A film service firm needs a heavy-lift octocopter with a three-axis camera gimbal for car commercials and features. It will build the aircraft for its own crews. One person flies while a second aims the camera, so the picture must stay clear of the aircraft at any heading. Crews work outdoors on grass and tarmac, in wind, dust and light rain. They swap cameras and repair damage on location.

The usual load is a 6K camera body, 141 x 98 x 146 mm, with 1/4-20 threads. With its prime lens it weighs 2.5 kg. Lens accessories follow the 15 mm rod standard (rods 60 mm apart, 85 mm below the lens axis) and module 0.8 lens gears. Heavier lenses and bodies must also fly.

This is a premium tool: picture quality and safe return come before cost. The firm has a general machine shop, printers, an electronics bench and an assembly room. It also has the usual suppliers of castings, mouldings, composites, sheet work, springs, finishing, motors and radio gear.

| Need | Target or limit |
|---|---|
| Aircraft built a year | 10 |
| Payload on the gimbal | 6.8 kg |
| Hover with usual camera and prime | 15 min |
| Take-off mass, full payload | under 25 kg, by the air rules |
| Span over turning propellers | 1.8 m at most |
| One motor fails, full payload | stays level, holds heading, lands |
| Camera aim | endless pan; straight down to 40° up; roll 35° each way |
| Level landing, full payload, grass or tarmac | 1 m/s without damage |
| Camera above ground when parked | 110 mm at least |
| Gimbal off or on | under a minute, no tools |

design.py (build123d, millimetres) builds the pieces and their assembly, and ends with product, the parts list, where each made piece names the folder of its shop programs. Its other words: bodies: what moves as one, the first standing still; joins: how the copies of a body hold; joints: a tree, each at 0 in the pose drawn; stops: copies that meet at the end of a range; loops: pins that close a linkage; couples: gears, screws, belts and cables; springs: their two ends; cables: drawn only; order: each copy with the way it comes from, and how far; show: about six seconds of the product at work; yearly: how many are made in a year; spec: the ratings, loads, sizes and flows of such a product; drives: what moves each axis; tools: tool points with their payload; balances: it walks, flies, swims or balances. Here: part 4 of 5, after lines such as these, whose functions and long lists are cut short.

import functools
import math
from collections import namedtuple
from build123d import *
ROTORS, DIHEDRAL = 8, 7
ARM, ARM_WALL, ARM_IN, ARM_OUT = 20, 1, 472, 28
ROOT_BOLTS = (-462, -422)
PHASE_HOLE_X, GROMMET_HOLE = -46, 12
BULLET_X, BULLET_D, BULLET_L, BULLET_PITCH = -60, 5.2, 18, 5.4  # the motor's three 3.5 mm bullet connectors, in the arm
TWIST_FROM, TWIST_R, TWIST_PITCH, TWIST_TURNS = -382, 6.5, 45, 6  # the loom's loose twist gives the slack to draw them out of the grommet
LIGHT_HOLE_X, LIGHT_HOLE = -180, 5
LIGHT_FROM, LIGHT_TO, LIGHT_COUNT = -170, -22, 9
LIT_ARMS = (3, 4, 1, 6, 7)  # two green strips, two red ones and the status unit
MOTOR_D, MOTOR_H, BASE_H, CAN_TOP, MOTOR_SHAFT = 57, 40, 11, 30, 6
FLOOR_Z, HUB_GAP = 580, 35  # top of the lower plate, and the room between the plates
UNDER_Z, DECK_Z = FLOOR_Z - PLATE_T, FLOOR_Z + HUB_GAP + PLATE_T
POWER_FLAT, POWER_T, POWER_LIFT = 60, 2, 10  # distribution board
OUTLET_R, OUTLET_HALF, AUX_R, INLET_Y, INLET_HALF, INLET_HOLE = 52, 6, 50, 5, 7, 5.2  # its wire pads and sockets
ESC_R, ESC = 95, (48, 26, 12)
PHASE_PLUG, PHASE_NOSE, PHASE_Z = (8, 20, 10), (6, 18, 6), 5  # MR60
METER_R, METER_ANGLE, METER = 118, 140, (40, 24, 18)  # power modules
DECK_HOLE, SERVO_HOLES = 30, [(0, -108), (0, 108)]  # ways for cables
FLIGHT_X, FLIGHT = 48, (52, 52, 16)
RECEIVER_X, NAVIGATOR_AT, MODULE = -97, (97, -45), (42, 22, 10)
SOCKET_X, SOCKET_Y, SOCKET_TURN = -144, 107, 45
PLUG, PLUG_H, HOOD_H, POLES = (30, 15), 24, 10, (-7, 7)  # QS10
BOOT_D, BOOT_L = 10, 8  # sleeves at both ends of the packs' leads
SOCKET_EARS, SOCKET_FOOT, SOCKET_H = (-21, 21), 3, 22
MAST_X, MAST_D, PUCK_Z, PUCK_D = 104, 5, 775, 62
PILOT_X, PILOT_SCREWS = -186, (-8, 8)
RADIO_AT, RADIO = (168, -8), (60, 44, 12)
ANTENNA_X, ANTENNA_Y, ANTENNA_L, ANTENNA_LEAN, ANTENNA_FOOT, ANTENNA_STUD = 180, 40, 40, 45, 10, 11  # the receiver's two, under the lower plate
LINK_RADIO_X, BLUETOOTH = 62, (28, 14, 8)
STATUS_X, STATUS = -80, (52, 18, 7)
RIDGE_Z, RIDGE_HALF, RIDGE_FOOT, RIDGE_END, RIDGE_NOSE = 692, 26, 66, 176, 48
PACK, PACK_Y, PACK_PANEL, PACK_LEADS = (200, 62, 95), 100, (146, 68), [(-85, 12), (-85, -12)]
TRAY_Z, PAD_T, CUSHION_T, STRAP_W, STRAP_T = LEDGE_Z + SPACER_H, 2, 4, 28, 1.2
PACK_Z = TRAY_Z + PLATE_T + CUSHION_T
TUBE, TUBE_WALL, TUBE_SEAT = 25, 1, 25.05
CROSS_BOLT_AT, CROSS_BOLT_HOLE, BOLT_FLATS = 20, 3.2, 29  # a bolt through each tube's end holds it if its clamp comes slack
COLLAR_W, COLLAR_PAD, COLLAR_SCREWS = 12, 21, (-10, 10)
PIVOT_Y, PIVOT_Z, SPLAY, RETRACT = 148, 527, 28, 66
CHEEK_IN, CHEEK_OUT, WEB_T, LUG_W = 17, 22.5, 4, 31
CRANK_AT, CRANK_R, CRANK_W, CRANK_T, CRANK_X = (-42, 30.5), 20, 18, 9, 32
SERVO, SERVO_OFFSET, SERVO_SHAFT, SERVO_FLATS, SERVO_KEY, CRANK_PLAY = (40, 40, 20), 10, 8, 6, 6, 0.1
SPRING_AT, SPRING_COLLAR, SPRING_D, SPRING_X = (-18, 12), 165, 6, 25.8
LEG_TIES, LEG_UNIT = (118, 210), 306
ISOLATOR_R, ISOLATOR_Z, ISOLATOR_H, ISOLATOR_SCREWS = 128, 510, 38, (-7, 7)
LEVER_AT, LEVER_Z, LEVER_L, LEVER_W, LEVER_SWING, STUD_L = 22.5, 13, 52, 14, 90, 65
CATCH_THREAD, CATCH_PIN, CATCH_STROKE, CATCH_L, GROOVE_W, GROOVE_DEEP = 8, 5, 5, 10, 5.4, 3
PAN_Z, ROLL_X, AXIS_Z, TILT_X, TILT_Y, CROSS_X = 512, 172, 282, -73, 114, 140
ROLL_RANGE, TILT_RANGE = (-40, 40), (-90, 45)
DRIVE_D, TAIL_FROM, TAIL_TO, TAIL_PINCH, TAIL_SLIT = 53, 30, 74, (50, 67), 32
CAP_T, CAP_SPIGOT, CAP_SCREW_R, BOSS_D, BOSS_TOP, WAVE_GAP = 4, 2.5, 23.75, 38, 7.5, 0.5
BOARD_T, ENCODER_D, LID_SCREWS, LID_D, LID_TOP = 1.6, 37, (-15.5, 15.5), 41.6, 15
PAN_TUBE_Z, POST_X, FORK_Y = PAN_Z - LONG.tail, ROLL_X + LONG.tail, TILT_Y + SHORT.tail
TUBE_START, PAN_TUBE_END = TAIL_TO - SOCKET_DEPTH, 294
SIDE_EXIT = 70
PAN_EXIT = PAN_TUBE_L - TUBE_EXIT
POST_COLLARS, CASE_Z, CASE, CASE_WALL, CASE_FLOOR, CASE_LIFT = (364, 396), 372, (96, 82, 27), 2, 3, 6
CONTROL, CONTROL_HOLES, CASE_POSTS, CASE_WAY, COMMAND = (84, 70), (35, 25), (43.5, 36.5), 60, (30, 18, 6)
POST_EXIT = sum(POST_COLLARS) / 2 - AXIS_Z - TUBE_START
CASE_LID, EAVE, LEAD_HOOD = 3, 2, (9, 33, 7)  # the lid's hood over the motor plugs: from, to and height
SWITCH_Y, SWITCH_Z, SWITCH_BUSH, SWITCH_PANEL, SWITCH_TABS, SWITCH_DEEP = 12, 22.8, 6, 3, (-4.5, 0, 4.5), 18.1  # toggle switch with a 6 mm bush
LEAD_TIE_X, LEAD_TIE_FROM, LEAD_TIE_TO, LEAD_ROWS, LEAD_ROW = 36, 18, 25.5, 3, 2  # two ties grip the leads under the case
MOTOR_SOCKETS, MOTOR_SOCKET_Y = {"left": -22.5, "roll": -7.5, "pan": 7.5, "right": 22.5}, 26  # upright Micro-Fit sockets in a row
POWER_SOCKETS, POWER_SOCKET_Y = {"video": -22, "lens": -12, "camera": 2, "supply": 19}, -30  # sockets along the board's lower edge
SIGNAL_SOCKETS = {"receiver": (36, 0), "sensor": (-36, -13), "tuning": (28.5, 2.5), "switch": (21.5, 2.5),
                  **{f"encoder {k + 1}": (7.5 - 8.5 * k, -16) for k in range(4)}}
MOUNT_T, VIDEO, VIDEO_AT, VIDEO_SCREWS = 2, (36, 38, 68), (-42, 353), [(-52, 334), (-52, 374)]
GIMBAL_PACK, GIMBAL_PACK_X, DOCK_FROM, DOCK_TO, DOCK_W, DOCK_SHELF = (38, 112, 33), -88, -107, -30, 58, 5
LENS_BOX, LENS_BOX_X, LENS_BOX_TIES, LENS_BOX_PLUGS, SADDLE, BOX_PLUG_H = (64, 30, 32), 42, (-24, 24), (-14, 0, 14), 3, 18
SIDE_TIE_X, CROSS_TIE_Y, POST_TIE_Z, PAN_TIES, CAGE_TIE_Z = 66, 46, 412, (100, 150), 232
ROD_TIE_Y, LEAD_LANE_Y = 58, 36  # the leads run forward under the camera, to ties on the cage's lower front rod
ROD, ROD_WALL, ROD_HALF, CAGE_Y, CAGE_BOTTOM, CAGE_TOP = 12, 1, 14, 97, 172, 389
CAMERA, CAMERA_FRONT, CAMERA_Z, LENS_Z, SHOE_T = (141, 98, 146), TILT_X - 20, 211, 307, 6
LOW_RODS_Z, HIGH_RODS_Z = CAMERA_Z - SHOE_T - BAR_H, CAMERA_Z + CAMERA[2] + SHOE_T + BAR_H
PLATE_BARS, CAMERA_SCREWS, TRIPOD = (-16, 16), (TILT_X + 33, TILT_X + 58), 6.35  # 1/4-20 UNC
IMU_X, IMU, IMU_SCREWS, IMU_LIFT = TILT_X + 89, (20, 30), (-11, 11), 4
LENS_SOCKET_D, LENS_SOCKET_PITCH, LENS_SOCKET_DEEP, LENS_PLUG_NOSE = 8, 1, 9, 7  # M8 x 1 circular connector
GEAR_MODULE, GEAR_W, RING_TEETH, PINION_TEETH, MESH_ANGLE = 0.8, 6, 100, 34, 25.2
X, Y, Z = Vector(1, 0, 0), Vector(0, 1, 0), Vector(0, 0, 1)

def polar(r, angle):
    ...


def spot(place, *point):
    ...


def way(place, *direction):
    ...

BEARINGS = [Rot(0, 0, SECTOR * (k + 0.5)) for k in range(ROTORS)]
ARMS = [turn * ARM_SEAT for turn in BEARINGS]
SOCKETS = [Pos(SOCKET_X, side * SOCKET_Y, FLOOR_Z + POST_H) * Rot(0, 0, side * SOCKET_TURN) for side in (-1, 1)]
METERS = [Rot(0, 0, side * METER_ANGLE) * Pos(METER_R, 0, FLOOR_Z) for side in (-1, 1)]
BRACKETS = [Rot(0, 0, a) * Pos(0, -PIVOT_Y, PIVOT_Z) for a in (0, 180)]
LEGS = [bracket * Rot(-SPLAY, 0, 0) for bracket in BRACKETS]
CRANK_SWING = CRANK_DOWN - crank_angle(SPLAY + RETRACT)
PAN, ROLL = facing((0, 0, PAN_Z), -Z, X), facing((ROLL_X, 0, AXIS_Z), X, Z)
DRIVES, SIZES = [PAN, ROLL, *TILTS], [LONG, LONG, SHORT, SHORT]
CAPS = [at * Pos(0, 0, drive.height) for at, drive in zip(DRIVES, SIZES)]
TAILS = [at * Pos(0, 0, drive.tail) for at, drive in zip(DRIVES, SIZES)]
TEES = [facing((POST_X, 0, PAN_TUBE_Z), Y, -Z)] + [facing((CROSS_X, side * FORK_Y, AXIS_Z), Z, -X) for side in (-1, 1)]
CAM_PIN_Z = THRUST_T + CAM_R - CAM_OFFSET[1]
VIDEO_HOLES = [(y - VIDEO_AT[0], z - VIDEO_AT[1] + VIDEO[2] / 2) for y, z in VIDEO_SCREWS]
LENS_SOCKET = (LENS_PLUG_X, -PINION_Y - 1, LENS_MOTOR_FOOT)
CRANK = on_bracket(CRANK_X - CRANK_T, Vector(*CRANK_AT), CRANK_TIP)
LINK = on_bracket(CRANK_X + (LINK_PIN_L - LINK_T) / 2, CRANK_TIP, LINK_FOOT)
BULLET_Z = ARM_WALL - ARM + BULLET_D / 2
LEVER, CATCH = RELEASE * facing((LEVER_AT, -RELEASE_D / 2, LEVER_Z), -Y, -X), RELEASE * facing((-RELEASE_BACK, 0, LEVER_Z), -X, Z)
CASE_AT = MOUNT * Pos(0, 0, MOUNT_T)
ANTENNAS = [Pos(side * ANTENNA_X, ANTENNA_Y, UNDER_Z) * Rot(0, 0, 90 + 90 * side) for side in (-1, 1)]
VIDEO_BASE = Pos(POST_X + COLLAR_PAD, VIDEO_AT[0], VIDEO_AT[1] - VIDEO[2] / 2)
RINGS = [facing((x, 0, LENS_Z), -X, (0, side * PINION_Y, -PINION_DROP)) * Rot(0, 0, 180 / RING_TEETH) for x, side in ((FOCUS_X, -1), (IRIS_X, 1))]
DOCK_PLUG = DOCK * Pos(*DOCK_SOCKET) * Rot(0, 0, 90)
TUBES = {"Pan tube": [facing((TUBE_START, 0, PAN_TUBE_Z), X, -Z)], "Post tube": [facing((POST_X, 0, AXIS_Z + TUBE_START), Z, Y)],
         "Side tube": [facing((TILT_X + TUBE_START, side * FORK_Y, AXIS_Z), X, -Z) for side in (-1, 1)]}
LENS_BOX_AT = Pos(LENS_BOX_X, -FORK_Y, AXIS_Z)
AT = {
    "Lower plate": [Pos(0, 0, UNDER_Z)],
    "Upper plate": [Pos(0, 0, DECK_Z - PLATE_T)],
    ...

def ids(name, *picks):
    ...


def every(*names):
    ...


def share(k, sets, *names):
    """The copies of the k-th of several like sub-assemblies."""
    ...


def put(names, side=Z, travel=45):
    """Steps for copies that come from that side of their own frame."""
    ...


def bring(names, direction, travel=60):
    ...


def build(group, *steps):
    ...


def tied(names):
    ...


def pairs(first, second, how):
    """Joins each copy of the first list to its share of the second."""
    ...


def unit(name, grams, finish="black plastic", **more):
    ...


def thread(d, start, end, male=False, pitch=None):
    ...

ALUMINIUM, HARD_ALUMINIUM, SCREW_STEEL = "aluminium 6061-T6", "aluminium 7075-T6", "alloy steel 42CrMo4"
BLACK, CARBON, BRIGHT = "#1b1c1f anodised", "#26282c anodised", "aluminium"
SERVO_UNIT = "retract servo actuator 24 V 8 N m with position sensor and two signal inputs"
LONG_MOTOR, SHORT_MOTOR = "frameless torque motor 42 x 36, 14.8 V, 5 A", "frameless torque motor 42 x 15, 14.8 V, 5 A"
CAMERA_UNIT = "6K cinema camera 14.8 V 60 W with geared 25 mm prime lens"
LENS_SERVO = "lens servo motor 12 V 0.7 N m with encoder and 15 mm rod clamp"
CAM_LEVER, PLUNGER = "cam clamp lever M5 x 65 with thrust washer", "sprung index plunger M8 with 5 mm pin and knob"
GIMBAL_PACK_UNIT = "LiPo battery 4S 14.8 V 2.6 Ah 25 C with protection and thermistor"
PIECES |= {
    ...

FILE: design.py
    "Spring post, thread lock": unit("precision shoulder screw 4 x 8 M3", 1.5, "steel", material="stainless steel 304", threads=[thread(3, (0, 0, 0), (0, 0, -4), True)]),
    "Crank bush": unit("PTFE-lined plain bush ISO 3547 15 x 17 x 6", 2, "steel", material="steel DC01"),  # runs dry on the crank's journal
    "Servo case": unit(SERVO_UNIT, 72),
    "Servo output": unit(SERVO_UNIT, 8, "steel", threads=[thread(3, (0, 0, 0), (0, 0, -7))]),
    "Skid cap": unit("rubber tube cap 18 mm", 7, "black rubber", material="rubber EPDM"),
    **dict.fromkeys(("Leg tie", "Tube tie", "Cage tie", "Lens controller tie", "Lead tie"), unit("cable tie 3 mm", 0.3, material="PA6", flexible=True)),
    "Rope isolator": unit("compact wire rope isolator 38 mm, 60 N", 24, "steel",
                          threads=[thread(3, (0, y, z), (0, y, z + 7)) for y in ISOLATOR_SCREWS for z in (0, ISOLATOR_H - 7)]),
    "Release stud": unit(CAM_LEVER, 16, "steel", material="stainless steel 304", threads=[thread(5, (0, 0, -20), (0, 0, -STUD_L), True)]),
    "Release lever": unit(CAM_LEVER, 14, BLACK, material=ALUMINIUM),
    "Catch body": unit(PLUNGER, 6, "blackened steel", material=SCREW_STEEL, threads=[thread(CATCH_THREAD, (0, 0, 0), (0, 0, -7), True)]),
    "Catch pin": unit(PLUNGER, 6, "blackened steel", material=SCREW_STEEL),
    "Long stator": unit(LONG_MOTOR, 183, "copper"),
    "Long rotor": unit(LONG_MOTOR, 60, "steel"),
    "Short stator": unit(SHORT_MOTOR, 82, "copper"),
    "Short rotor": unit(SHORT_MOTOR, 26, "steel"),
    "Wave washer": unit("wave spring washer for bearing 6803", 0.4, "steel", material="spring steel", flexible=True),  # drawn flat, as fitted
    "Wire bush": unit("rubber cable bush for a 7 mm hole", 0.2, "black rubber", material="rubber EPDM"),
    "Tube grommet": unit("rubber grommet for a 9 mm hole, 1 mm groove", 0.3, "black rubber", material="rubber EPDM"),
    "Tube cap": unit("soft round tube cap 25 mm", 2, "black rubber", material="TPE"),
    "Tube plug": unit("soft round tube plug 25 x 1", 2, "black rubber", material="TPE"),
    "Video transmitter": unit("HD video transmitter 5 GHz 14.8 V 7 W", 125, "#8d8a84 paint",
                              threads=[thread(3, (0, y, z), (-7, y, z)) for y, z in VIDEO_HOLES] + [thread(6.35, (-7, -8, 0), (-7, -8, 6))]),
    "Rod antenna": unit("SMA rod antenna 5 GHz", 12, threads=[thread(6.35, (0, 0, 0), (0, 0, 5), True)]),
    "Supply plug": unit("XT60 plug", 4, "yellow plastic"),
    "Dock socket": unit("XT60 socket", 4, "yellow plastic"),
    "Hook and loop pad": unit("self-adhesive hook and loop pad", 2, "black rubber", material="fabric"),
    "Gimbal pack": unit(GIMBAL_PACK_UNIT, 268, "#e9e6df plastic"),
    "Balance lead": unit(GIMBAL_PACK_UNIT, 2, "white plastic"),
    "Lens controller": unit("wireless lens control receiver 10 to 18 V with two 12 V 1 A motor drivers and run/stop output", 90),
    "Camera screw": unit("camera screw 1/4-20 x 1/2", 4, "steel", material="stainless steel 304", threads=[thread(TRIPOD, (0, 0, 0), (0, 0, -12.7), True)]),
    "Sensor spacer": unit("nylon spacer 5 x 2.7 x 4", 0.1, "white plastic", material="PA6"),
    "Camera": unit(CAMERA_UNIT, 1650, "#1d1e22 paint",
                   threads=[thread(TRIPOD, (x, 0, 0), (x, 0, 9)) for x in CAMERA_SCREWS]
                   + [thread(TRIPOD, (CAMERA_SCREWS[0], 0, CAMERA[2]), (CAMERA_SCREWS[0], 0, CAMERA[2] - 9))]),
    "Lens barrel": unit(CAMERA_UNIT, 760, "#24262d paint"),
    "Lens glass": unit(CAMERA_UNIT, 18, "#5d5b4a plastic"),
    "Focus ring": unit(CAMERA_UNIT, 70, "#3c3f48 paint", material=HARD_ALUMINIUM),
    "Iris ring": unit(CAMERA_UNIT, 45, "#3c3f48 paint", material=HARD_ALUMINIUM),
    "Lens motor": unit(LENS_SERVO, 160, "#2b2a29 paint",
                       threads=[thread(LENS_SOCKET_D, LENS_SOCKET, tuple(Vector(LENS_SOCKET) + Z * LENS_SOCKET_DEEP), pitch=LENS_SOCKET_PITCH)]),
    "Lens plug": unit("angled M8 screw-lock plug, 6 poles", 8, "chrome", threads=[thread(LENS_SOCKET_D, (0, 0, 0), (0, 0, LENS_PLUG_NOSE), True, LENS_SOCKET_PITCH)]),
    "Lens pinion": unit(LENS_SERVO, 14, "#4a4a4c paint", material=HARD_ALUMINIUM),
}

SIDES = ("left", "right")
LENS_AXES = ("focus", "iris")
ADAPTERS = [f"{('Gold', 'Silver')[k % 2]} adapter-{k // 2 + 1}" for k in range(ROTORS)]
PROPELLERS = [f"Propeller {('CW', 'CCW')[k % 2]}-{k // 2 + 1}" for k in range(ROTORS)]
HOUSINGS, SPINDLES = every("Long housing", "Short housing"), every("Long shaft", "Short shaft")
STATORS, MAGNET_ROTORS = every("Long stator", "Short stator"), every("Long rotor", "Short rotor")
CAP_SCREWS = [ids("Pan cap screw")] + [share(k, 3, "Cap screw") for k in range(3)]
SHAFT_SCREWS = [share(k, 2, name) for name in ("Long shaft screw, thread lock", "Shaft screw, thread lock") for k in (0, 1)]
FRONT_INNER, FRONT_OUTER = (ids(f"Main bearing {ring} ring") + ids(f"Bearing {ring} ring", 4, 5) for ring in ("inner", "outer"))
REAR_INNER, REAR_OUTER = (ids(f"Bearing {ring} ring", 0, 1, 2, 3) for ring in ("inner", "outer"))
LIGHTS = dict(zip(LIT_ARMS, every("Green light strip", "Red light strip")))
LEG_KIT = ["Tube collar-3", "Collar pinch screw-3"] + every("Leg tie", "Pilot transmitter", "Transmitter screw")


def cross_bolts(*picks):
    return ids("Cross bolt", *picks) + ids("Cross nut", *picks)


def drive_fixed(k):
    return [HOUSINGS[k], STATORS[k], FRONT_OUTER[k], REAR_OUTER[k], *CAP_SCREWS[k], *cross_bolts(k),
            *share(k, 4, "Wave washer", "Wire bush", "Tube grommet", "Drive cap", "Encoder board", "Encoder lid", "Lid screw", "Tail pinch screw, thread lock")]


def drive_turning(k):
    return [SPINDLES[k], MAGNET_ROTORS[k], FRONT_INNER[k], REAR_INNER[k], *SHAFT_SCREWS[k], *ids("Encoder magnet", k)]


def tee_kit(k):
    return share(k, 3, "Tube tee", "Tee pinch screw, thread lock") + cross_bolts(len(DRIVES) + k)


BODIES = {"frame": ["Lower plate-1"]}
for k in range(ROTORS):
    BODIES[f"rotor {k + 1}"] = [ADAPTERS[k], PROPELLERS[k], *share(k, ROTORS, "Motor can", "Motor bell", "Clamp disc", "Clamp disc screw, thread lock")]
for k, side in enumerate(SIDES):
    BODIES[f"{side} leg"] = (share(k, 2, "Leg socket", "Pivot bush", "Leg tube", "Foot tee", "Foot bolt", "Foot nut", "Skid", "Skid pin", "Skid cap", "Socket pinch screw")
                             + ids("Tube collar", k) + ids("Collar pinch screw", k) + share(2 * k + 1, 4, "Link washer", "Link screw, thread lock")
                             + ids("Spring post, thread lock", 2 * k + 1) + ([] if k else LEG_KIT))
    BODIES[f"{side} crank"] = share(k, 2, "Servo output", "Crank", "Crank screw, thread lock") + share(2 * k, 4, "Link washer", "Link screw, thread lock")
    BODIES[f"{side} link"] = share(k, 2, "Leg link", "Link bush")
BODIES["pan link"] = (
    drive_fixed(0) + drive_fixed(1) + tee_kit(0) + cross_bolts(len(DRIVES) + len(TEES)) + ids("Tube tie", 0, 1, 2) + ids("Tube collar", 3, 4) + ids("Collar pinch screw", 3, 4)
    + every("Pan tube", "Post tube", "Mount plate", "Controller case", "Case screw", "Controller board", "Controller board screw", "Controller lid",
            "Controller lid screw", "Gimbal receiver", "Video transmitter", "Video screw", "Rod antenna", "Supply plug", "Dock socket", "Dock plate", "Pack dock",
            "Dock screw", "Hook and loop pad", "Gimbal pack", "Balance lead", "Tube cap", "Tube stop", "Tuning radio", "Motor switch", "Lead tie"))
BODIES["roll link"] = (drive_turning(1) + drive_fixed(2) + drive_fixed(3) + tee_kit(1) + tee_kit(2) + ids("Stop pin", 0) + ids("Tube tie", 3, 4, 5)
                       + every("Roll hub", "Hub pinch screw, thread lock", "Cross tube", "Tube plug", "Side tube", "Lens controller", "Lens controller tie"))
BODIES["tilt link"] = drive_turning(2) + drive_turning(3) + ids("Stop pin", 1) + every(
    "Tilt hub", "Cage post", "Cage corner", "Cage rod", "Clamp bar", "Bar screw", "Plate clamp washer", "Plate clamp screw", "Camera plate", "Top plate", "Camera screw",
    "Sensor spacer", "Sensor board", "Sensor screw", "Rod bracket", "Rod bracket screw", "Lens rod", "Camera", "Lens barrel", "Lens glass", "Lens motor",
    "Lens plug", "Cage tie")
BODIES["release lever"], BODIES["catch"] = ids("Release lever"), ids("Catch pin")
for k, name in enumerate(LENS_AXES):
    BODIES[f"{name} ring"], BODIES[f"{name} pinion"] = ids(f"{name.capitalize()} ring"), ids("Lens pinion", k)


def hinge(name, on, moves, at, axis, **more):
    return {"name": name, "type": "hinge", "on": on, "moves": moves, "at": tuple(at), "axis": tuple(axis), **more}


LEGS_UP = {f"{side} crank": round(CRANK_SWING, 1) for side in SIDES}
LENS_RATIO, LENS_TRAVEL = PINION_TEETH / RING_TEETH, (135, 35)
JOINTS = [hinge(f"rotor {k + 1}", "frame", f"rotor {k + 1}", arm.position, way(arm, 0, 0, 1 if k % 2 else -1)) for k, arm in enumerate(ARMS)]
for side, at in zip(SIDES, BRACKETS):
    JOINTS += [hinge(f"{side} crank", "frame", f"{side} crank", (at * CRANK).position, way(at, -1, 0, 0), range=[0, LEGS_UP[f"{side} crank"]], lifted=True),
               hinge(f"{side} link", f"{side} crank", f"{side} link", (at * LINK).position, way(at, -1, 0, 0)),
               hinge(f"{side} leg", "frame", f"{side} leg", at.position, way(at, -1, 0, 0))]
# The pan arm passes the legs only when they are up
JOINTS += [hinge("pan", "frame", "pan link", PAN.position, Z, after=LEGS_UP),
           hinge("roll", "pan link", "roll link", ROLL.position, X, range=list(ROLL_RANGE)),
           hinge("tilt", "roll link", "tilt link", (TILT_X, 0, AXIS_Z), Y, range=list(TILT_RANGE))]
# The open lever frees the clamp; the gimbal then hangs on the catch until its knob is pulled
JOINTS += [hinge("release lever", "frame", "release lever", spot(LEVER, 0, 0, CAM_PIN_Z), Z, range=[0, LEVER_SWING], holds_by=every("Release lever", "Release stud")),
           {"name": "catch", "type": "slide", "on": "frame", "moves": "catch", "at": tuple(CATCH.position), "axis": tuple(-X), "range": [0, CATCH_STROKE],
            "holds_by": every("Catch pin", "Catch body")}]
for k, (name, travel) in enumerate(zip(LENS_AXES, LENS_TRAVEL)):
    JOINTS += [hinge(f"{name} motor", "tilt link", f"{name} pinion", AT["Lens pinion"][k].position, X, range=[-round(travel / LENS_RATIO), round(travel / LENS_RATIO)]),
               hinge(name, "tilt link", f"{name} ring", RINGS[k].position, X)]

JOINS = (
    # Airframe
    pairs(ids("Crush sleeve"), ids("Arm"), "glue") + pairs(ids("Arm plug"), ids("Arm"), "press") + pairs(ids("Grommet"), ids("Arm"), "snap")
    + pairs(ids("Plate grommet"), ["Lower plate-1", "Lower plate-1", "Cover-1"], "snap") + [["Mast-1", "Mast foot-1", "glue"], ["Status tie-1", "Arm-8", "tie"]]
    + pairs(ids("Light grommet"), ids("Arm", *LIT_ARMS), "snap")
    # Held by double-sided tape or their own adhesive backs
    + [[light, f"Arm-{k + 1}", "glue"] for k, light in LIGHTS.items()] + [["Status unit-1", "Arm-8", "glue"], ["Gimbal receiver-1", "Controller case-1", "glue"]]
    + pairs(every("Speed controller", "Power module", "Telemetry radio", "Link radio"), ["Lower plate-1"], "glue") + [["Tuning radio-1", "Controller lid-1", "glue"]]
    + pairs(every("Flight controller pad", "Receiver", "Navigation unit"), ["Upper plate-1"], "glue") + pairs(ids("Flight controller"), ids("Flight controller pad"), "glue")
    + pairs(ids("Pack pad"), ids("Pack tray"), "glue") + [["Hook and loop pad-1", "Pack dock-1", "glue"]]
    # The straps and the gimbal pack's pad hold by hook and loop, and are opened by hand at each change of packs
    + pairs(ids("Pack strap"), ids("Flight pack"), "tie") + pairs(ids("Pack strap"), ids("Pack tray"), "tie") + [["Gimbal pack-1", "Hook and loop pad-1", "glue"]]
    # Plugs hold by their sprung contacts, and are pulled by hand
    + pairs(ids("Pack plug"), ids("Pack socket"), "press") + pairs(ids("Supply plug"), ["Video transmitter-1", "Dock socket-1"], "press")
    + pairs(ids("Phase plug"), ids("Speed controller"), "press")
    # Legs
    + pairs(ids("Pivot bush"), ids("Leg socket"), "press") + pairs(ids("Crank bush"), ids("Leg bracket"), "press") + pairs(ids("Leg socket"), ids("Leg tube"), "clamp")
    + pairs(ids("Link bush"), ids("Leg link"), "press") + pairs(ids("Skid pin"), ids("Foot tee"), "press")
    + pairs(ids("Skid cap"), ids("Skid"), "press") + pairs(ids("Leg tie"), ["Leg tube-1"], "tie")
    + pairs(ids("Tube collar"), ["Leg tube-1", "Leg tube-2", "Leg tube-1", "Post tube-1", "Post tube-1"], "clamp")
    # Gimbal drives; the rear bearing's outer ring is bonded in the cap while the wave washer preloads both bearings
    + pairs(STATORS, HOUSINGS, "glue") + pairs(MAGNET_ROTORS, SPINDLES, "glue") + pairs(ids("Encoder magnet"), SPINDLES, "glue")
    + pairs(FRONT_INNER, SPINDLES, "press") + pairs(REAR_INNER, SPINDLES, "press") + pairs(FRONT_OUTER, HOUSINGS, "glue") + pairs(REAR_OUTER, ids("Drive cap"), "glue")
    + pairs(ids("Wire bush"), HOUSINGS, "press") + pairs(every("Stop pin", "Spigot key"), ["Roll hub-1", "Tilt hub-1", "Spigot-1"], "press")
    # Gimbal frame
    + [["Release ring-1", "Spigot-1", "clamp"], ["Roll hub-1", "Cross tube-1", "clamp"], ["Dock socket-1", "Pack dock-1", "glue"]]
    + pairs(HOUSINGS, every(*TUBES), "clamp") + pairs(ids("Tube grommet"), every(*TUBES), "snap")
    + pairs(ids("Tube tee"), ["Pan tube-1", "Cross tube-1", "Cross tube-1"], "clamp") + pairs(ids("Tube tee"), every("Post tube", "Side tube"), "clamp")
    + pairs(every("Tube cap", "Tube plug"), ["Pan tube-1", "Cross tube-1", "Cross tube-1"], "press") + pairs(ids("Lead tie"), ["Controller case-1"], "tie")
    + pairs(ids("Tube tie"), ["Pan tube-1", "Pan tube-1", "Post tube-1", "Side tube-2", "Cross tube-1", "Cross tube-1"], "tie")
    + pairs(ids("Lens controller tie"), ["Side tube-1"], "tie") + pairs(ids("Lens controller tie"), ["Lens controller-1"], "tie")
    + pairs(ids("Cage tie"), ids("Cage post", 1, 2) + ids("Cage rod", 0, 0), "tie")
    # Cage; the camera plates' pairs of bars clamp the cage rods too, drawn together by the screws in the plates
    + [[f"Cage rod-{2 * level + n}", f"Cage corner-{2 * k + level + 1}", "glue"] for k in (0, 1) for level in (0, 1) for n in (1, 2)]
    + [[bar, post, "clamp"] for k in (0, 1) for bar in ids("Clamp bar", 2 * k, 2 * k + 1, 2 * k + 4, 2 * k + 5) for post in share(k, 2, "Cage post")]
    + pairs(ids("Lens rod"), ["Rod bracket-1"], "glue") + pairs(ids("Lens motor"), ids("Lens rod"), "clamp"))


def arm_steps(k):
    """The loom is soldered on the bench, with its plug at one end and the motor's three sockets at the other, and is drawn in from the root."""
    own = lambda *names: share(k, ROTORS, *names)
    return build(f"arm {k + 1}", own("Arm"), *[put([bullet], travel=ARM_IN) for bullet in own("Bullet connector")], put(own("Crush sleeve")),
                 put(own("Arm plug", "Grommet") + (ids("Light grommet", LIT_ARMS.index(k)) if k in LIT_ARMS else [])),
                 put(own("Motor base", "Motor stator", "Motor bearing", "Motor can", "Motor bell")), put(own("Motor screw, thread lock")),
                 put(ids("Root block", k), -Z), put(own("Root bolt, thread lock")), put([LIGHTS[k]] if k in LIGHTS else []),
                 put(ids("Status unit")) + tied(ids("Status tie")) if k == ROTORS - 1 else []) + bring([f"@arm {k + 1}"], Z)


def leg_steps(k):
    own, side, down = lambda *names: share(k, 2, *names), SIDES[k], way(LEGS[k], 0, 0, -1)
    collars = [k] if k else [0, 2]
    return (put(own("Crank"), travel=70) + put(own("Stop screw, thread lock")) + bring(own("Servo case", "Servo output"), way(BRACKETS[k], 1, 0, 0), 30)
            + put(own("Servo screw, thread lock"), travel=55) + put(own("Crank screw, thread lock"), travel=70)
            + build(f"{side} foot", own("Foot tee"), put(own("Skid"), Z, 320), put(own("Skid pin")), put(own("Skid cap")))
            + build(f"{side} leg", own("Leg socket"), put(own("Pivot bush")), bring(own("Leg tube"), down), put(own("Socket pinch screw")),
                    *[bring(ids("Tube collar", n), down, 420) + put(ids("Collar pinch screw", n)) for n in collars],
                    bring([f"@{side} foot"], down), put(own("Foot bolt")), put(own("Foot nut")),
                    [] if k else put(ids("Pilot transmitter")) + put(ids("Transmitter screw")) + tied(ids("Leg tie")))
            + bring([f"@{side} leg"], down) + put(own("Pivot screw"), travel=70) + put(own("Pivot nut"))
            + build(f"{side} link", own("Leg link"), put(own("Link bush"))) + bring([f"@{side} link"], way(BRACKETS[k], -1, 0, 0))
            + put(own("Link washer")) + put(own("Link screw, thread lock")) + put(own("Spring post, thread lock")) + bring(own("Leg spring"), way(BRACKETS[k], 1, 0, 0)))


def drive_steps(k, *more):
    own, back = lambda *names: share(k, 4, *names), way(DRIVES[k], 0, 0, 1)
    front, rear = [FRONT_INNER[k], FRONT_OUTER[k]], [REAR_INNER[k], REAR_OUTER[k]]
    return (build(f"rotor shaft {k + 1}", [SPINDLES[k]], put([MAGNET_ROTORS[k]], travel=60), bring(rear, back), put(own("Encoder magnet")))
            + build(f"drive {k + 1}", [HOUSINGS[k]], bring(front, back, 70), put([STATORS[k]], travel=60), bring([f"@rotor shaft {k + 1}"], back, 80),
                    put(own("Wave washer", "Wire bush"), travel=60), put(own("Drive cap")),
                    [] if k else put(ids("Dock plate"), -Z), put(CAP_SCREWS[k]), put(own("Encoder board")), put(own("Encoder lid")), put(own("Lid screw")), *more))


def hub_steps(k, hub, pin=None):
    pinned = build(f"hub {k + 1}", [hub], put([pin])) if pin else []
    return pinned + bring([f"@hub {k + 1}" if pin else hub], way(DRIVES[k], 0, 0, -1)) + put(SHAFT_SCREWS[k], travel=70)


def bolt_steps(*picks):
    return put(ids("Cross bolt", *picks)) + put(ids("Cross nut", *picks), travel=10)


CAGE = build("cage", ["Cage corner-1"], bring(ids("Cage rod", 0, 1), Y), bring(["Cage corner-3"], Y),
             bring(ids("Cage post", 0, 1), -Y), bring(ids("Cage post", 2, 3), Y), put(ids("Clamp bar", 0, 2), Y), put(ids("Bar screw", 0, 2)),
             bring(["@drive 3"], -Y), bring(["@drive 4"], Y), put(ids("Clamp bar", 4, 5, 6, 7), Y), put(ids("Bar screw", 4, 5, 6, 7)),
             put(ids("Clamp bar", 9, 11), Y), bring(["@camera"], Z, 230), put(ids("Clamp bar", 8, 10), Y), put(ids("Plate clamp washer", 0, 1)),
             put(ids("Plate clamp screw", 0, 1)), put(ids("Clamp bar", 13), -Y), bring(["@top rods"], Z), put(ids("Clamp bar", 1, 3, 12), Y),
             put(ids("Plate clamp washer", 2)), put(ids("Bar screw", 1, 3) + ids("Plate clamp screw", 2)))
CAMERA_STEPS = build("camera", ids("Camera plate"), bring(ids("Rod bracket"), Z), put(ids("Rod bracket screw")), put(ids("Lens rod")),
                     put(ids("Sensor spacer")), put(ids("Sensor board")), put(ids("Sensor screw")),
                     bring(every("Camera", "Lens barrel", "Lens glass", "Focus ring", "Iris ring"), Z), put(ids("Top plate")), put(ids("Camera screw")),
                     *[bring(share(k, 2, "Lens motor", "Lens pinion"), -X, 100) for k in (1, 0)], put(ids("Lens plug"), -Z, 30))
GIMBAL = (drive_steps(0, hub_steps(0, "Spigot-1", "Spigot key-1"), put(ids("Pack dock")), put(ids("Dock screw")), put(ids("Pan tube")), bolt_steps(0),
                      put(share(0, 4, "Tail pinch screw, thread lock")))
          + drive_steps(1, hub_steps(1, "Roll hub-1", "Stop pin-1"), put(ids("Post tube")), bolt_steps(1), put(share(1, 4, "Tail pinch screw, thread lock")),
                        *[put(ids("Tube collar", n), travel=120) + put(ids("Collar pinch screw", n)) for n in (3, 4)],
                        bring(["Tube tee-1"], Z), bolt_steps(4), put(ids("Tee pinch screw, thread lock", 2, 3)), put(ids("Cross tube"), travel=200),
                        put(ids("Hub pinch screw, thread lock")),
                        *[bring(ids("Tube tee", k + 1), Y * side) + put(ids("Side tube", k), -Z) + bolt_steps(k + 5) + put(share(k + 1, 3, "Tee pinch screw, thread lock"))
                          for k, side in enumerate((-1, 1))], put(ids("Tube plug")))
          + drive_steps(2, hub_steps(2, "Tilt hub-1", "Stop pin-2")) + drive_steps(3, hub_steps(3, "Tilt hub-2"))
          + build("top rods", ["Cage corner-2"], bring(ids("Cage rod", 2, 3), Y), bring(["Cage corner-4"], Y)) + CAMERA_STEPS + CAGE
          + build("gimbal", ["@drive 2"], bring(["@cage"], -X), bolt_steps(2, 3), put(ids("Tail pinch screw, thread lock", *range(8, 16))), bring(["@drive 1"], -X, 120),
                  put(ids("Tee pinch screw, thread lock", 0, 1)), put(ids("Tube stop")), bolt_steps(7), put(ids("Tube cap")), put(ids("Tube grommet"), X, 12),
                  put(ids("Mount plate")), put(ids("Controller case")), put(ids("Case screw")), put(ids("Controller board")), put(ids("Controller board screw")),
                  bring(ids("Motor switch"), X, 20), tied(ids("Lead tie")), put(ids("Controller lid")), put(ids("Controller lid screw")), put(ids("Tuning radio")),
                  put(ids("Video transmitter"), -Y), put(ids("Video screw")),
                  put(ids("Rod antenna") + ids("Supply plug", 0), -Z, 130), bring(ids("Dock socket"), Y), put(every("Gimbal receiver", "Hook and loop pad")),
                  bring(every("Gimbal pack", "Balance lead"), Z), put(ids("Supply plug", 1), -Z, 30), put(ids("Lens controller")),
                  tied(every("Lens controller tie", "Tube tie", "Cage tie"))))

ORDER = ([{"put": ids("Lower plate")}] + put(ids("Board standoff") + ids("Plate grommet", 0, 1)) + put(ids("Board screw", 0, 1, 2, 3)) + put(ids("Speed controller"))
         + put(ids("Power board")) + put(ids("Board screw", 4, 5, 6, 7))
         + put(every("Socket standoff", "Power module")) + put(ids("Socket screw", 0, 1, 2, 3)) + put(ids("Pack socket")) + put(ids("Socket screw", 4, 5, 6, 7))
         + put(ids("Pilot camera"), -Z) + put(ids("Pilot camera screw")) + put(every("Telemetry radio", "Link radio")) + put(ids("Receiver antenna"), -Z) + put(ids("Antenna nut"))
         + build("isolator", ids("Release ring"), bring(every("Release stud", "Release lever"), -Y, 80), put(ids("Release washer")), put(ids("Release nut")),
                 bring(every("Catch body", "Catch pin"), -X), put(ids("Spider")),
                 put(ids("Release screw, thread lock")), put(ids("Red spacer"), -Z), put(ids("Rope isolator"), -Z),
                 put(ids("Isolator top screw, thread lock")), bring(ids("Stirrup"), -Z, 90), put(ids("Isolator foot screw, thread lock")))
         + bring(["@isolator"], -Z) + put(ids("Stirrup screw, thread lock"))
         + [step for k in range(ROTORS) for step in arm_steps(k)] + put(ids("Lower plate screw, thread lock")) + put(ids("Phase plug"), travel=8)
         + put(ids("Root block", ROTORS, ROTORS + 1)) + put(ids("Vent strip"), Y)
         + [step for k, side in enumerate(SIDES)
            for step in build(f"{side} bracket", ids("Leg bracket", k), put(share(k, 2, "Crank bush"))) + bring([f"@{side} bracket"], -Z)]
         + put(ids("Bracket screw, thread lock"), travel=70)
         + build("deck", ids("Upper plate"), put(every("Cover standoff", "Mast foot")), put(every("Standoff screw", "Mast foot screw, thread lock")), put(ids("Mast")),
                 put(ids("Mast set screw, thread lock", 0)), put(every("Flight controller pad", "Receiver", "Navigation unit")), put(ids("Flight controller")))
         + bring(["@deck"], Z) + put(ids("Upper plate screw, thread lock")) + leg_steps(0) + leg_steps(1)
         + put(ids("Cover"), travel=180) + put(ids("Plate grommet", 2), travel=100) + put(ids("Satellite antenna")) + put(ids("Mast set screw, thread lock", 1))
         + put(ids("Tray spacer")) + put(ids("Pack tray")) + put(ids("Tray screw")) + put(ids("Pack pad"))
         + GIMBAL + [{**step, "aside": {"Catch pin-1": tuple(-X * CATCH_STROKE)}} for step in bring(["@gimbal"], -Z)]
         + [step for k in (0, 1) for step in bring(share(k, 2, "Flight pack", "Pack gauge"), Z)] + tied(ids("Pack strap"))
         + put(ADAPTERS) + put(PROPELLERS) + put(ids("Clamp disc")) + put(ids("Clamp disc screw, thread lock")) + put(ids("Pack plug")))


LEAD_COLOURS = {"red": "#d8232a", "black": "#151517", "white": "#e6e6e2", "grey": "#55575c"}


def cable(d, colour, *runs, bend=None):
    """A cable along runs of (body, frame, corners), with each corner rounded. Two corners without a body make a loop that hangs free between their neighbours."""
    bodies, points = zip(*[(body, spot(frame, *point)) for body, frame, points in runs for point in points])
    steps = [b - a for a, b in zip(points, points[1:])]
    through = [[bodies[0], points[0], steps[0].normalized()]]
    for k, (before, after) in enumerate(zip(steps, steps[1:]), 1):
        room = min(before.length * (0.95 if k == 1 else 0.49), after.length * (0.95 if k == len(steps) - 1 else 0.49))
        back = min((bend or 4 * d) * math.tan(math.radians(before.get_angle(after)) / 2) + 0.5, room) if bodies[k] else room
        through += [[bodies[k] or bodies[k + side], points[k] + step.normalized() * back * side, step.normalized()] for step, side in ((before, -1), (after, 1))]
    through.append([bodies[-1], points[-1], steps[-1].normalized()])
    return {"d": d, "finish": f"{LEAD_COLOURS[colour]} plastic", "through": [[body, tuple(at), tuple(along)] for body, at, along in through if body]}


def fixed(frame, *points):
    return "frame", frame, points


def on(body, *points):
    return body, Pos(), points


# Supply. There is no stop button: the motors are armed by radio and isolated by pulling the two pack plugs.
#   22.2 V, 120 A in hover, 225 A at the motors' rating, 400 A for seconds: two 6S packs in parallel, each by 8 AWG leads, a 180 A plug and a power module to the power board
#     eight 60 A speed controllers (12 AWG), each to its motor by a plug, three 14 AWG phase wires in the arm and three bullet connectors; 52 A at the motor's peak
#       each has a signal lead from both flight controllers
#     eight fused 2 A sockets: four light strips, two retract servos (each with a signal lead from both flight controllers), pilot camera with its transmitter, one spare
#   5 V, 3 A from each power module to both flight controllers, with its pack's voltage and current for the low-battery warning and landing
#     either controller flies the aircraft alone: both have a lead to the receiver, and one to the navigation unit with its antenna, telemetry and link radios and status unit
#     the receiver has two antennas under the lower plate, fore and aft, crossed at a right angle
#     for every landing, the pilot's or its own, the controller in command parks the gimbal at pan 0 by the link radio, and then lowers the legs
#   14.8 V, 27 A at most: gimbal pack, 14 AWG leads, XT60 plugs, controller board; no cable crosses the pan axis
#     20 A fuse: four bridges, limited to 5 A, one for each stator, by three 20 AWG phase wires; each learns its motor's pole angle from that motor's encoder
#       the motor switch on the case holds all four bridges off for balancing, and leaves the camera on
#       3.3 V for four encoder boards, the sensor board, the operator's receiver and the tuning radio
#       gains and sensor are set by the tuning radio; it also hears the link radio, and the gimbal parks by itself when that falls silent in flight
#     10 A fuse: camera, which sends SDI to the transmitter; behind it, a 3 A fuse for the video transmitter and the lens controller
#       the lens controller has its own radio, drives both lens motors at 12 V, and starts and stops the camera
# Leads to lights, servos, radios, sensors and camera have two to six cores, and are drawn as one
PAD_Z, ESC_TOP, ESC_IN = FLOOR_Z + POWER_LIFT + POWER_T, FLOOR_Z + ESC[2], ESC_R - ESC[0] / 2
LOOP_Z, AUX_Z, MODULE_Z, FLIGHT_Z = PAD_Z + 15, PAD_Z + 6, DECK_Z + 5, DECK_Z + PAD_T + 7
FLIGHT_IN, FLIGHT_OUT = FLIGHT_X - FLIGHT[0] / 2, FLIGHT_X + FLIGHT[0] / 2
PHASE_R, NAVIGATOR = ESC_R + ESC[0] / 2 + PHASE_PLUG[2], AT["Navigation unit"][0] * Pos(0, 0, MODULE_Z - DECK_Z)


def to_socket(angle):
    return fixed(Rot(0, 0, angle), (AUX_R, 0, LOOP_Z), (AUX_R, 0, AUX_Z))


def to_flight_controller(x, y):
    """Along the deck at y, and into the side of the controller that stands at x."""
    return on("frame", (x, y, FLIGHT_Z), (x, math.copysign(FLIGHT[1] / 2, y), FLIGHT_Z))


def twisted(wire):
    """One of the three phase wires in their loose twist along the arm, a corner to each quarter turn."""
    return [(TWIST_FROM + TWIST_PITCH * k / 4, y, z - ARM / 2) for k in range(4 * TWIST_TURNS + 1) for y, z in [polar(TWIST_R, 120 * wire + 90 * (k - 1))]]


def up_the_arm(inside):
    """A thin lead goes in by the light's grommet, through the middle of the twist, and over the root's sleeves."""
    return [(LIGHT_HOLE_X, 0, -ARM / 2), (TWIST_FROM - 8, 0, -ARM / 2), (ROOT_BOLTS[1] + 12, 0, -4), (-ARM_IN - inside, 0, -4)]


CABLES = []
for k, (turn, arm) in enumerate(zip(BEARINGS, ARMS)):
    CABLES += [cable(4, colour, fixed(turn, (OUTLET_R, y, PAD_Z), (OUTLET_R, y, LOOP_Z), (ESC_IN + 4, y, LOOP_Z), (ESC_IN + 4, y, ESC_TOP)))
               for colour, y in (("red", -OUTLET_HALF), ("black", OUTLET_HALF))]
    for n, x in ((-1, 0.2), (0, -2.8), (1, 0.2)):
        lane, hole = n * BULLET_PITCH, (PHASE_HOLE_X + x, 1.9 * n)
        CABLES += [cable(3.6, "black", fixed(turn, (PHASE_R, 5.7 * n, FLOOR_Z + PHASE_Z), (PHASE_R + 3, 5.7 * n, FLOOR_Z + PHASE_Z)),
                         fixed(arm, (-ARM_IN, 3.8 * n, -16), (TWIST_FROM - 24, 3.8 * n, -16), *twisted(n), (BULLET_X - BULLET_L - 10, lane, BULLET_Z),
                               (BULLET_X - BULLET_L, lane, BULLET_Z))),
                   cable(3.6, "black", fixed(arm, (BULLET_X, lane, BULLET_Z), (*hole, BULLET_Z), (*hole, 9), (-MOTOR_D / 2 + 1, 3.8 * n, 4)))]
    CABLES += [cable(1.5, "white", fixed(turn, (ESC_IN + 3, side, ESC_TOP), (ESC_IN + 3, side, LOOP_Z + 4), (12, side, LOOP_Z + 4), (12, side, FLIGHT_Z)),
                     on("frame", (side * FLIGHT_IN, 3 * k - 10, FLIGHT_Z))) for side in (-1, 1)]
for k, angle in zip(LIGHTS, (135, 225, 45, 315)):
    CABLES.append(cable(1.6, "black", fixed(ARMS[k], (LIGHT_FROM, 0, -ARM - 0.9), (LIGHT_FROM - 1, 0, -ARM - 11), (LIGHT_HOLE_X, 0, -ARM - 11), *up_the_arm(6)),
                        fixed(BEARINGS[k], (ESC_R + 28, 0, LOOP_Z - 4)), to_socket(angle)))

for k, side in enumerate((-1, 1)):
    top, plug, meter, reach, hood = PACK_Z + PACK[2], SOCKETS[k], METERS[k], (-202, -172)[k], SOCKET_H + PLUG_H + HOOD_H + BOOT_L
    for colour, x, (start, y), lean in zip(("red", "black"), POLES, PACK_LEADS, (0, 12)):
        inlet, lane, end = math.copysign(INLET_HALF, x), -side * x, METER[0] / 2
        CABLES += [cable(6.8, colour, on("frame", (start, side * PACK_Y + y, top + BOOT_L / 2), (start - 8, side * PACK_Y + y, top + 26),
                                         (reach + lean, side * SOCKET_Y + y / 2, top + 22), (reach + lean, side * SOCKET_Y + y / 2, top - 28)),
                         fixed(plug, (x, 0, hood + 14), (x, 0, hood)), bend=45),
                   cable(6.8, colour, fixed(plug, (x, -side * PLUG[1] / 2, 7 - SOCKET_H), (x, -side * (PLUG[1] / 2 + 7), 7 - SOCKET_H)), fixed(meter, (end + 7, lane, 12), (end, lane, 12))),
                   cable(6.8, colour, fixed(meter, (-end, lane, 12), (-end - 10, lane, 12), (-end - 38, lane, LOOP_Z + 4 - FLOOR_Z)),
                         on("frame", (inlet, side * (INLET_Y + 30), LOOP_Z + 4), (inlet, side * INLET_Y, LOOP_Z + 4), (inlet, side * INLET_Y, PAD_Z)))]
    for end, lane in ((-1, 2), (1, -2)):
        CABLES.append(cable(2.4, "black", fixed(meter, (lane, 0, METER[2]), (lane, 0, FLIGHT_Z - FLOOR_Z)), on("frame", (-70, side * (52 + lane), FLIGHT_Z)),
                            to_flight_controller(end * FLIGHT_X, side * (44 + lane))))
    middle, hole = CHEEK_OUT + SERVO[0] / 2, PIVOT_Y + SERVO_HOLES[0][1]
    servo = lambda lane: fixed(BRACKETS[k] * Pos(lane, 0, lane), (middle, CRANK_AT[0] + SERVO_OFFSET + SERVO[1] / 2, CRANK_AT[1]), (middle, hole, CRANK_AT[1]),
                               (0, hole, CRANK_AT[1]), (0, hole, LOOP_Z - PIVOT_Z))
    CABLES.append(cable(2.4, "black", servo(0), to_socket(90 * side)))
    for end in (-1, 1):
        x, level = end * (FLIGHT_IN + 6), FLIGHT_Z + 5
        CABLES.append(cable(1.5, "white", servo(-2.2 * side * end), on("frame", (x, side * 85, LOOP_Z), (x, side * 85, level), (x, side * FLIGHT[1] / 2, level))))
    CABLES.append(cable(2, "black", fixed(NAVIGATOR, (-MODULE[0] / 2, 4 * side, 0)), to_flight_controller(side * FLIGHT_X + 12, NAVIGATOR_AT[1] + 4 * side)))
CABLES += [
    cable(2, "black", on("frame", (RECEIVER_X + MODULE[1] / 2, 0, MODULE_Z), (-FLIGHT_OUT, 0, MODULE_Z))),
    cable(1.8, "grey", fixed(ANTENNAS[0], (0, 0, ANTENNA_STUD), (0, 0, LOOP_Z - UNDER_Z)),
          on("frame", (-140, 12, LOOP_Z), (-132, 12, MODULE_Z), (RECEIVER_X - MODULE[1] / 2, 12, MODULE_Z))),
    cable(1.8, "grey", fixed(ANTENNAS[1], (0, 0, ANTENNA_STUD), (0, 0, LOOP_Z - UNDER_Z)),
          on("frame", (150, 16, LOOP_Z), (140, 16, MODULE_Z), (90, 40, MODULE_Z - 1), (RECEIVER_X, 40, MODULE_Z - 1), (RECEIVER_X, MODULE[0] / 2, MODULE_Z))),
    cable(2, "black", on("frame", (LINK_RADIO_X + BLUETOOTH[0] / 2, 0, UNDER_Z - 4), (125, -4, UNDER_Z - 4), (125, -4, MODULE_Z + 7)),
          fixed(NAVIGATOR, (4, 24, 4), (4, MODULE[1] / 2, 0))),
    cable(2, "black", on("frame", (RECEIVER_X + MODULE[1] / 2, 14, MODULE_Z), (-FLIGHT_OUT - 5, 14, MODULE_Z), (-FLIGHT_OUT - 5, 36, FLIGHT_Z)),
          to_flight_controller(FLIGHT_X - 12, 36)),
    cable(2, "black", on("frame", (-FLIGHT_IN, 20, FLIGHT_Z), (FLIGHT_IN, 20, FLIGHT_Z))),
    cable(1.6, "black", on("frame", (MAST_X - 10, 0, PUCK_Z - 1), (MAST_X - 10, 0, PUCK_Z - 14), (MAST_X - 3.5, 0, PUCK_Z - 34), (MAST_X - 3.5, 0, RIDGE_Z - 7),
                           (MAST_X - 16, -6, RIDGE_Z - 20)), fixed(NAVIGATOR, (-10, 26, 0), (-10, MODULE[1] / 2, 0))),
    cable(2.4, "black", on("frame", (RADIO_AT[0] + RADIO[0] / 2, -20, UNDER_Z - 6), (210, -20, 540), (260, -20, 538), (260, -20, 518), (170, -20, 522),
                           (124, -10, UNDER_Z - 24), (126, -10, MODULE_Z + 4)), fixed(NAVIGATOR, (14, 24, 2), (14, MODULE[1] / 2, 0))),
    cable(1.6, "black", fixed(ARMS[7], (STATUS_X - STATUS[0] / 2, 0, -ARM - 4), (LIGHT_HOLE_X, 0, -ARM - 9), *up_the_arm(10)),
          on("frame", (130, -14, LOOP_Z - 4), (130, -14, MODULE_Z + 4)), fixed(NAVIGATOR, (MODULE[0] / 2 + 12, 0, 2), (MODULE[0] / 2, 0, 0))),
    cable(2, "black", on("frame", (PILOT_X + 9, 0, UNDER_Z - 16), (-150, 0, UNDER_Z - 16), (-150, 0, LOOP_Z)), to_socket(180)),
    # Over the leg's pivot and down its front, so that it lies above the pan arm's sweep when the leg is up
    cable(1.6, "black", on("frame", (PILOT_X + 9, -6, UNDER_Z - 12), (-150, -10, UNDER_Z - 8), (-30, -66, UNDER_Z - 8), (-10, 26 - PIVOT_Y, PIVOT_Z + 20),
                           (-10, -PIVOT_Y - 14, PIVOT_Z + 14)),
          ("left leg", LEGS[0], [(-10, -17, -18), (-10, -17, -50), (-14.2, 0, -105), (-14.2, 0, -140), (-18, 0, -SPRING_COLLAR), (-14.2, 0, -190),
                                 (-14.2, 0, 50 - LEG_UNIT), (-34, 0, 30 - LEG_UNIT), (-34, 0, 11 - LEG_UNIT)])),
]

# In the controller's case, from its floor: the sockets' contacts, the backs of the motor plugs, the level of the signal leads, and that of the phase wires above them
BOARD_TOP = CASE_FLOOR + CASE_LIFT + BOARD_T
PLUG_LEVEL, MOTOR_PLUG_LEVEL, SIGNAL_LEVEL, PHASE_LEVEL = BOARD_TOP + 3, BOARD_TOP + 17.5, BOARD_TOP + 12, BOARD_TOP + 14.8
FREE_SECTOR = 22  # above the side tubes, the cage's rods never sweep this bearing from the tilt axis


def in_case(*points):
    return "pan link", CASE_AT, points


def through_tie(side, row, seat, lane, level):
    """Under the case by one of the nine places in its tie, and so to the foot of the way; rain drips off there."""
    y = -CASE[1] / 2 - LEAD_ROW * (row + 0.5)
    tie, foot = Vector(side * LEAD_TIE_X, y, (LEAD_TIE_FROM + LEAD_TIE_TO) / 2 + 2.4 * seat), Vector(lane, y, level)
    return in_case(tie + (tie - foot).normalized() * 18, foot)


def to_signal_socket(name, *place):
    """Up through the way, and down onto an upright socket."""
    x, y = SIGNAL_SOCKETS[name]
    lane = max(min(x, CASE_WAY / 2 - 4), 4 - CASE_WAY / 2)
    foot = through_tie(*place, lane, SIGNAL_LEVEL) if place else in_case((lane, -CASE[1] / 2 - 14, SIGNAL_LEVEL))
    return foot, in_case((lane, -CASE[1] / 2 + 12, SIGNAL_LEVEL), (x, y, SIGNAL_LEVEL), (x, y, PLUG_LEVEL))


def to_power_socket(x, reach=64):
    return in_case((x, -reach, PLUG_LEVEL), (x, POWER_SOCKET_Y, PLUG_LEVEL))


def to_motor_socket(name, wire, side, row):
    """Up over the board, and under the lid's hood onto the plug."""
    x, crest = MOTOR_SOCKETS[name] + 3 * wire, MOTOR_PLUG_LEVEL + 4.6
    return (through_tie(side, row, side * wire, x, PHASE_LEVEL),
            in_case((x, LEAD_HOOD[0], PHASE_LEVEL), (x, LEAD_HOOD[0] + LEAD_HOOD[2], crest), (x, MOTOR_SOCKET_Y, crest), (x, MOTOR_SOCKET_Y, PLUG_LEVEL)))


def phase_wires(body, k, exit, socket, side, row, *runs):
    """Three wires leave the windings by the housing's slot, pass the cross bolt inside the tube, and leave it by its grommet."""
    back = SIZES[k].height - SIZES[k].tail
    runs = [(body, TAILS[k], [(19.1, 0, back - 5), (22.6, 0, back - 6), (22.6, 0, 0), (TUBE_START + 6, 0, 0), (TUBE_START + CROSS_BOLT_AT, 6, 0),
                              (TAIL_TO, 0, 0), (TUBE_START + exit, 0, 0)]), *runs]
    return [cable(1.5, "black", *[(owner, Pos(n, n, n) * frame, points) for owner, frame, points in runs], *to_motor_socket(socket, n, side, row))
            for n in (-1, 0, 1)]


def from_encoder(body, k):
    return body, CAPS[k], [(14, 0, BOSS_TOP + BOARD_T + 1.5), (TAIL_FROM + 4, 0, BOSS_TOP + BOARD_T + 1.5)]


def under_camera(side, lane, start):
    """Forward beside the camera plate, inboard of the spans that tilting sweeps round, and out along the front rod under its tie."""
    x, y, z = TILT_X - ROD_HALF - 3 + 1.5 * lane, side * (LEAD_LANE_Y + 2 * lane), (LOW_RODS_Z + ROD / 2 + CAMERA_Z) / 2
    return on("tilt link", (start, y, z), (x, y, z), (x, side * (ROD_TIE_Y + 10), z))


def over_tilt(side, lane):
    """Up a front post under its tie, and aft through the tilt axis. As drawn the span is at its longest, so that tilting only slackens it."""
    (x0, z0), (x1, z1), y = polar(-24, FREE_SECTOR), polar(120, FREE_SECTOR), side * (74 - 3 * lane)
    post = TILT_X - ROD_HALF - 6 + lane, side * (CAGE_Y - 8 - lane)
    return (on("tilt link", (*post, CAGE_TIE_Z - 20), (*post, CAGE_TIE_Z + 12), (TILT_X + x0, y, AXIS_Z + z0)), on("roll link", (TILT_X + x1, y, AXIS_Z + z1)))


def over_roll(side, lane):
    """Under the cross tube's tie, down beside the roll drive, and in a free loop to the controller."""
    near, far, top = side * (40 + lane), side * (84 + 3 * lane), AXIS_Z + TUBE / 2 + 3
    return (on("roll link", (CROSS_X - 22, side * (CROSS_TIE_Y + 8 + lane), top + 2), (ROLL_X - 4, near, top + 2)),
            on(None, (ROLL_X - 4, near, AXIS_Z - 30), (POST_X + 25, far, AXIS_Z - 30)), on("pan link", (POST_X + 25, far, AXIS_Z + 22)))


for colour, side in (("red", -1), ("black", 1)):
    x, y, z = DOCK_PLUG.position + X * side * 3.5
    level = PAN_TUBE_Z + 1.8 * side
    CABLES += [cable(3.4, colour, on("pan link", (GIMBAL_PACK_X + 3.5 * side, GIMBAL_PACK[1] / 2 - 1, level), (GIMBAL_PACK_X + 3.5 * side, 80, level), (x - 8, 72, z - 36),
                                     (x, y, z - 36), (x, y, z - 14))),
               cable(3.4, colour, on("pan link", (x, y, z + 16), (x, y, z + 30 - side), (10, y + 4, z + 24), (70, 28, level), (PAN_TIES[0], 15, level), (PAN_TIES[1], 15, level),
                                     (POST_X - 24, 40, level), (POST_X, 62, level - 50), (POST_X + 20, 62 + 1.8 * side, CASE_Z - 64)),
                     to_power_socket(POWER_SOCKETS["supply"] + 3.6 * side))]
PAN_LEAD, FORK_LEAD, POST_LEAD = TUBE_START + PAN_EXIT, TILT_X + TUBE_START + SIDE_EXIT, AXIS_Z + TUBE_START + POST_EXIT
CAMERA_BACK, BOX_TOP = CAMERA_FRONT + CAMERA[0], TUBE / 2 - SADDLE + LENS_BOX[2] + BOX_PLUG_H
PAN_SLEEVE = [(PAN_LEAD, 0, 448), (PAN_LEAD - 6, -3, 437), (PAN_LEAD - 20, -9, 428), (POST_X + 23, -16, 422), (POST_X + 16, -19, POST_TIE_Z), (POST_X + 16, -19, 374)]
CABLES += [
    *phase_wires("pan link", 0, PAN_EXIT, "pan", -1, 1, on("pan link", *PAN_SLEEVE, (POST_X + 16, -19, 318), (POST_X + 30, -26, 318), (POST_X + 30, -54, 324))),
    cable(5.5, "black", on("pan link", (PAN_LEAD, 0, PAN_TUBE_Z - TUBE / 2), *PAN_SLEEVE)),  # the braided sleeve round those three
    *phase_wires("pan link", 1, POST_EXIT, "roll", 1, 2, on("pan link", (POST_X, 32, POST_LEAD), (POST_X + 14, 34, 326), (POST_X + 26, 54, 324))),
    cable(2, "black", from_encoder("pan link", 0),
          on("pan link", (PAN_TIES[0], 0, PAN_TUBE_Z - 14.5), (PAN_TIES[1], 0, PAN_TUBE_Z - 14.5), (POST_X - 30, 16, 434), (POST_X - 9, 16, POST_TIE_Z),
             (POST_X - 11, 22, 400), (POST_X - 4, 40, 354), (POST_X + 20, 52, 328)),
          *to_signal_socket("encoder 1", 1, 1, -1)),
    cable(2, "black", from_encoder("pan link", 1), *to_signal_socket("encoder 2")),
    cable(1.6, "black", on("tilt link", (IMU_X + 6, 0, CAMERA_Z - SHOE_T - IMU_LIFT - BOARD_T - 1.5), (IMU_X + 30, -20, 196)), under_camera(-1, 4, IMU_X), *over_tilt(-1, 4),
          on("roll link", (TILT_X + 128, -96, AXIS_Z + 30), (TILT_X + 122, -104, AXIS_Z - 30), (TILT_X + 121, -100, 162), (130, -100, 158), (92, -100, AXIS_Z - 34), (96, -84, AXIS_Z + 18)),
          *over_roll(-1, 3), *to_signal_socket("sensor", -1, 2, 1), bend=40),
    cable(4, "grey", on("tilt link", (CAMERA_BACK, -20, 264), (CAMERA_BACK + 26, -24, 259)), under_camera(-1, 0, CAMERA_BACK + 16), *over_tilt(-1, 0),
          *over_roll(-1, 6), on("pan link", (POST_X + 10, -102, 344), (POST_X - 45, -90, 344), (POST_X - 45, VIDEO_AT[0], 344), (POST_X + COLLAR_PAD - VIDEO[0], VIDEO_AT[0], 344))),
    cable(3, "black", on("tilt link", (CAMERA_BACK, 20, 264), (CAMERA_BACK + 26, 24, 259)), under_camera(1, 0, CAMERA_BACK + 16), *over_tilt(1, 0),
          *over_roll(1, 4), to_power_socket(POWER_SOCKETS["camera"], 60), bend=16),
    cable(1.5, "black", ("pan link", AT["Gimbal receiver"][0], [(-COMMAND[0] / 2, 5, 3), (-COMMAND[0] / 2 - 5, 5, 3)]), *to_signal_socket("receiver", 1, 1, 1)),
    cable(1.5, "black", ("pan link", AT["Tuning radio"][0], [(-BLUETOOTH[0] / 2, 0, 4), (-BLUETOOTH[0] / 2 - 14, 6, 12), (-60, 20, 8)]),
          *to_signal_socket("tuning", -1, 2, -1), bend=30),
    *[cable(1, "black", ("pan link", AT["Motor switch"][0], [(tab, 0, -SWITCH_DEEP)]), in_case((x + pin, SWITCH_Y + tab, SWITCH_Z), (x + pin, y, SWITCH_Z), (x + pin, y, PLUG_LEVEL)))
      for x, y in [SIGNAL_SOCKETS["switch"]] for tab, pin in zip(SWITCH_TABS[1:], (0.5, -0.5))],
    cable(2.4, "black", ("pan link", VIDEO_BASE, [(-28, -4, -14), (-28, -4, -34), (-10, -28, -30), (30, -22, -24)]), to_power_socket(POWER_SOCKETS["video"], 76), bend=20),
    cable(2.4, "black", ("roll link", LENS_BOX_AT, [(LENS_BOX[0] / 2, 0, 26), (LENS_BOX[0] / 2 + 20, 0, 26)]), *over_roll(-1, 4), to_power_socket(POWER_SOCKETS["lens"], 58)),
]
for k, side in enumerate((-1, 1)):
    CABLES += phase_wires("roll link", k + 2, SIDE_EXIT, SIDES[k], side, 0,
                          on("roll link", (FORK_LEAD, side * FORK_Y, AXIS_Z - 24), (SIDE_TIE_X - 6, side * (FORK_Y - 6), AXIS_Z - 16), (SIDE_TIE_X + 8, side * (FORK_Y - 26), AXIS_Z - 8)),
                          *over_roll(side, 0))
    CABLES.append(cable(2, "black", from_encoder("roll link", k + 2),
                        on("roll link", (TILT_X + TAIL_TO, side * (FORK_Y + 20), AXIS_Z), (SIDE_TIE_X - 30, side * (FORK_Y + 14.5), AXIS_Z), (SIDE_TIE_X + 2, side * (FORK_Y + 14.5), AXIS_Z),
                           (SIDE_TIE_X + 14, side * (FORK_Y + 22), AXIS_Z + 22)),
                        *over_roll(side, 2), *to_signal_socket(f"encoder {4 - k}", side, 2 - k, 0)))
# Focus, iris and the camera's run/stop, each from its own plug on the lens controller
LENS_LEADS = [[("tilt link", AT["Lens plug"][0], [(0, -16, -9), (0, -36, -9)]), on("tilt link", (TILT_X - 46, -88, CAGE_TIE_Z - 20))],
              [("tilt link", AT["Lens plug"][1], [(0, -16, -9), (0, -32, -9)]),
               on("tilt link", (TILT_X - 36, 78, 184), (TILT_X - 36, -78, 184), (TILT_X - 40, -86, CAGE_TIE_Z - 20))],
              [on("tilt link", (CAMERA_BACK, -32, 240), (CAMERA_BACK + 20, -36, 236)), under_camera(-1, 3, CAMERA_BACK + 14)]]
for lane, (runs, x) in enumerate(zip(LENS_LEADS, LENS_BOX_PLUGS), 1):
    CABLES.append(cable(2.4, "black", *runs, *over_tilt(-1, lane), ("roll link", LENS_BOX_AT, [(x, 34, BOX_TOP + 30), (x, 0, BOX_TOP + 30), (x, 0, BOX_TOP)]), bend=16))


def flying(turns, **moves):
    return {**{f"rotor {k + 1}": 360 * turns for k in range(ROTORS)}, **moves}
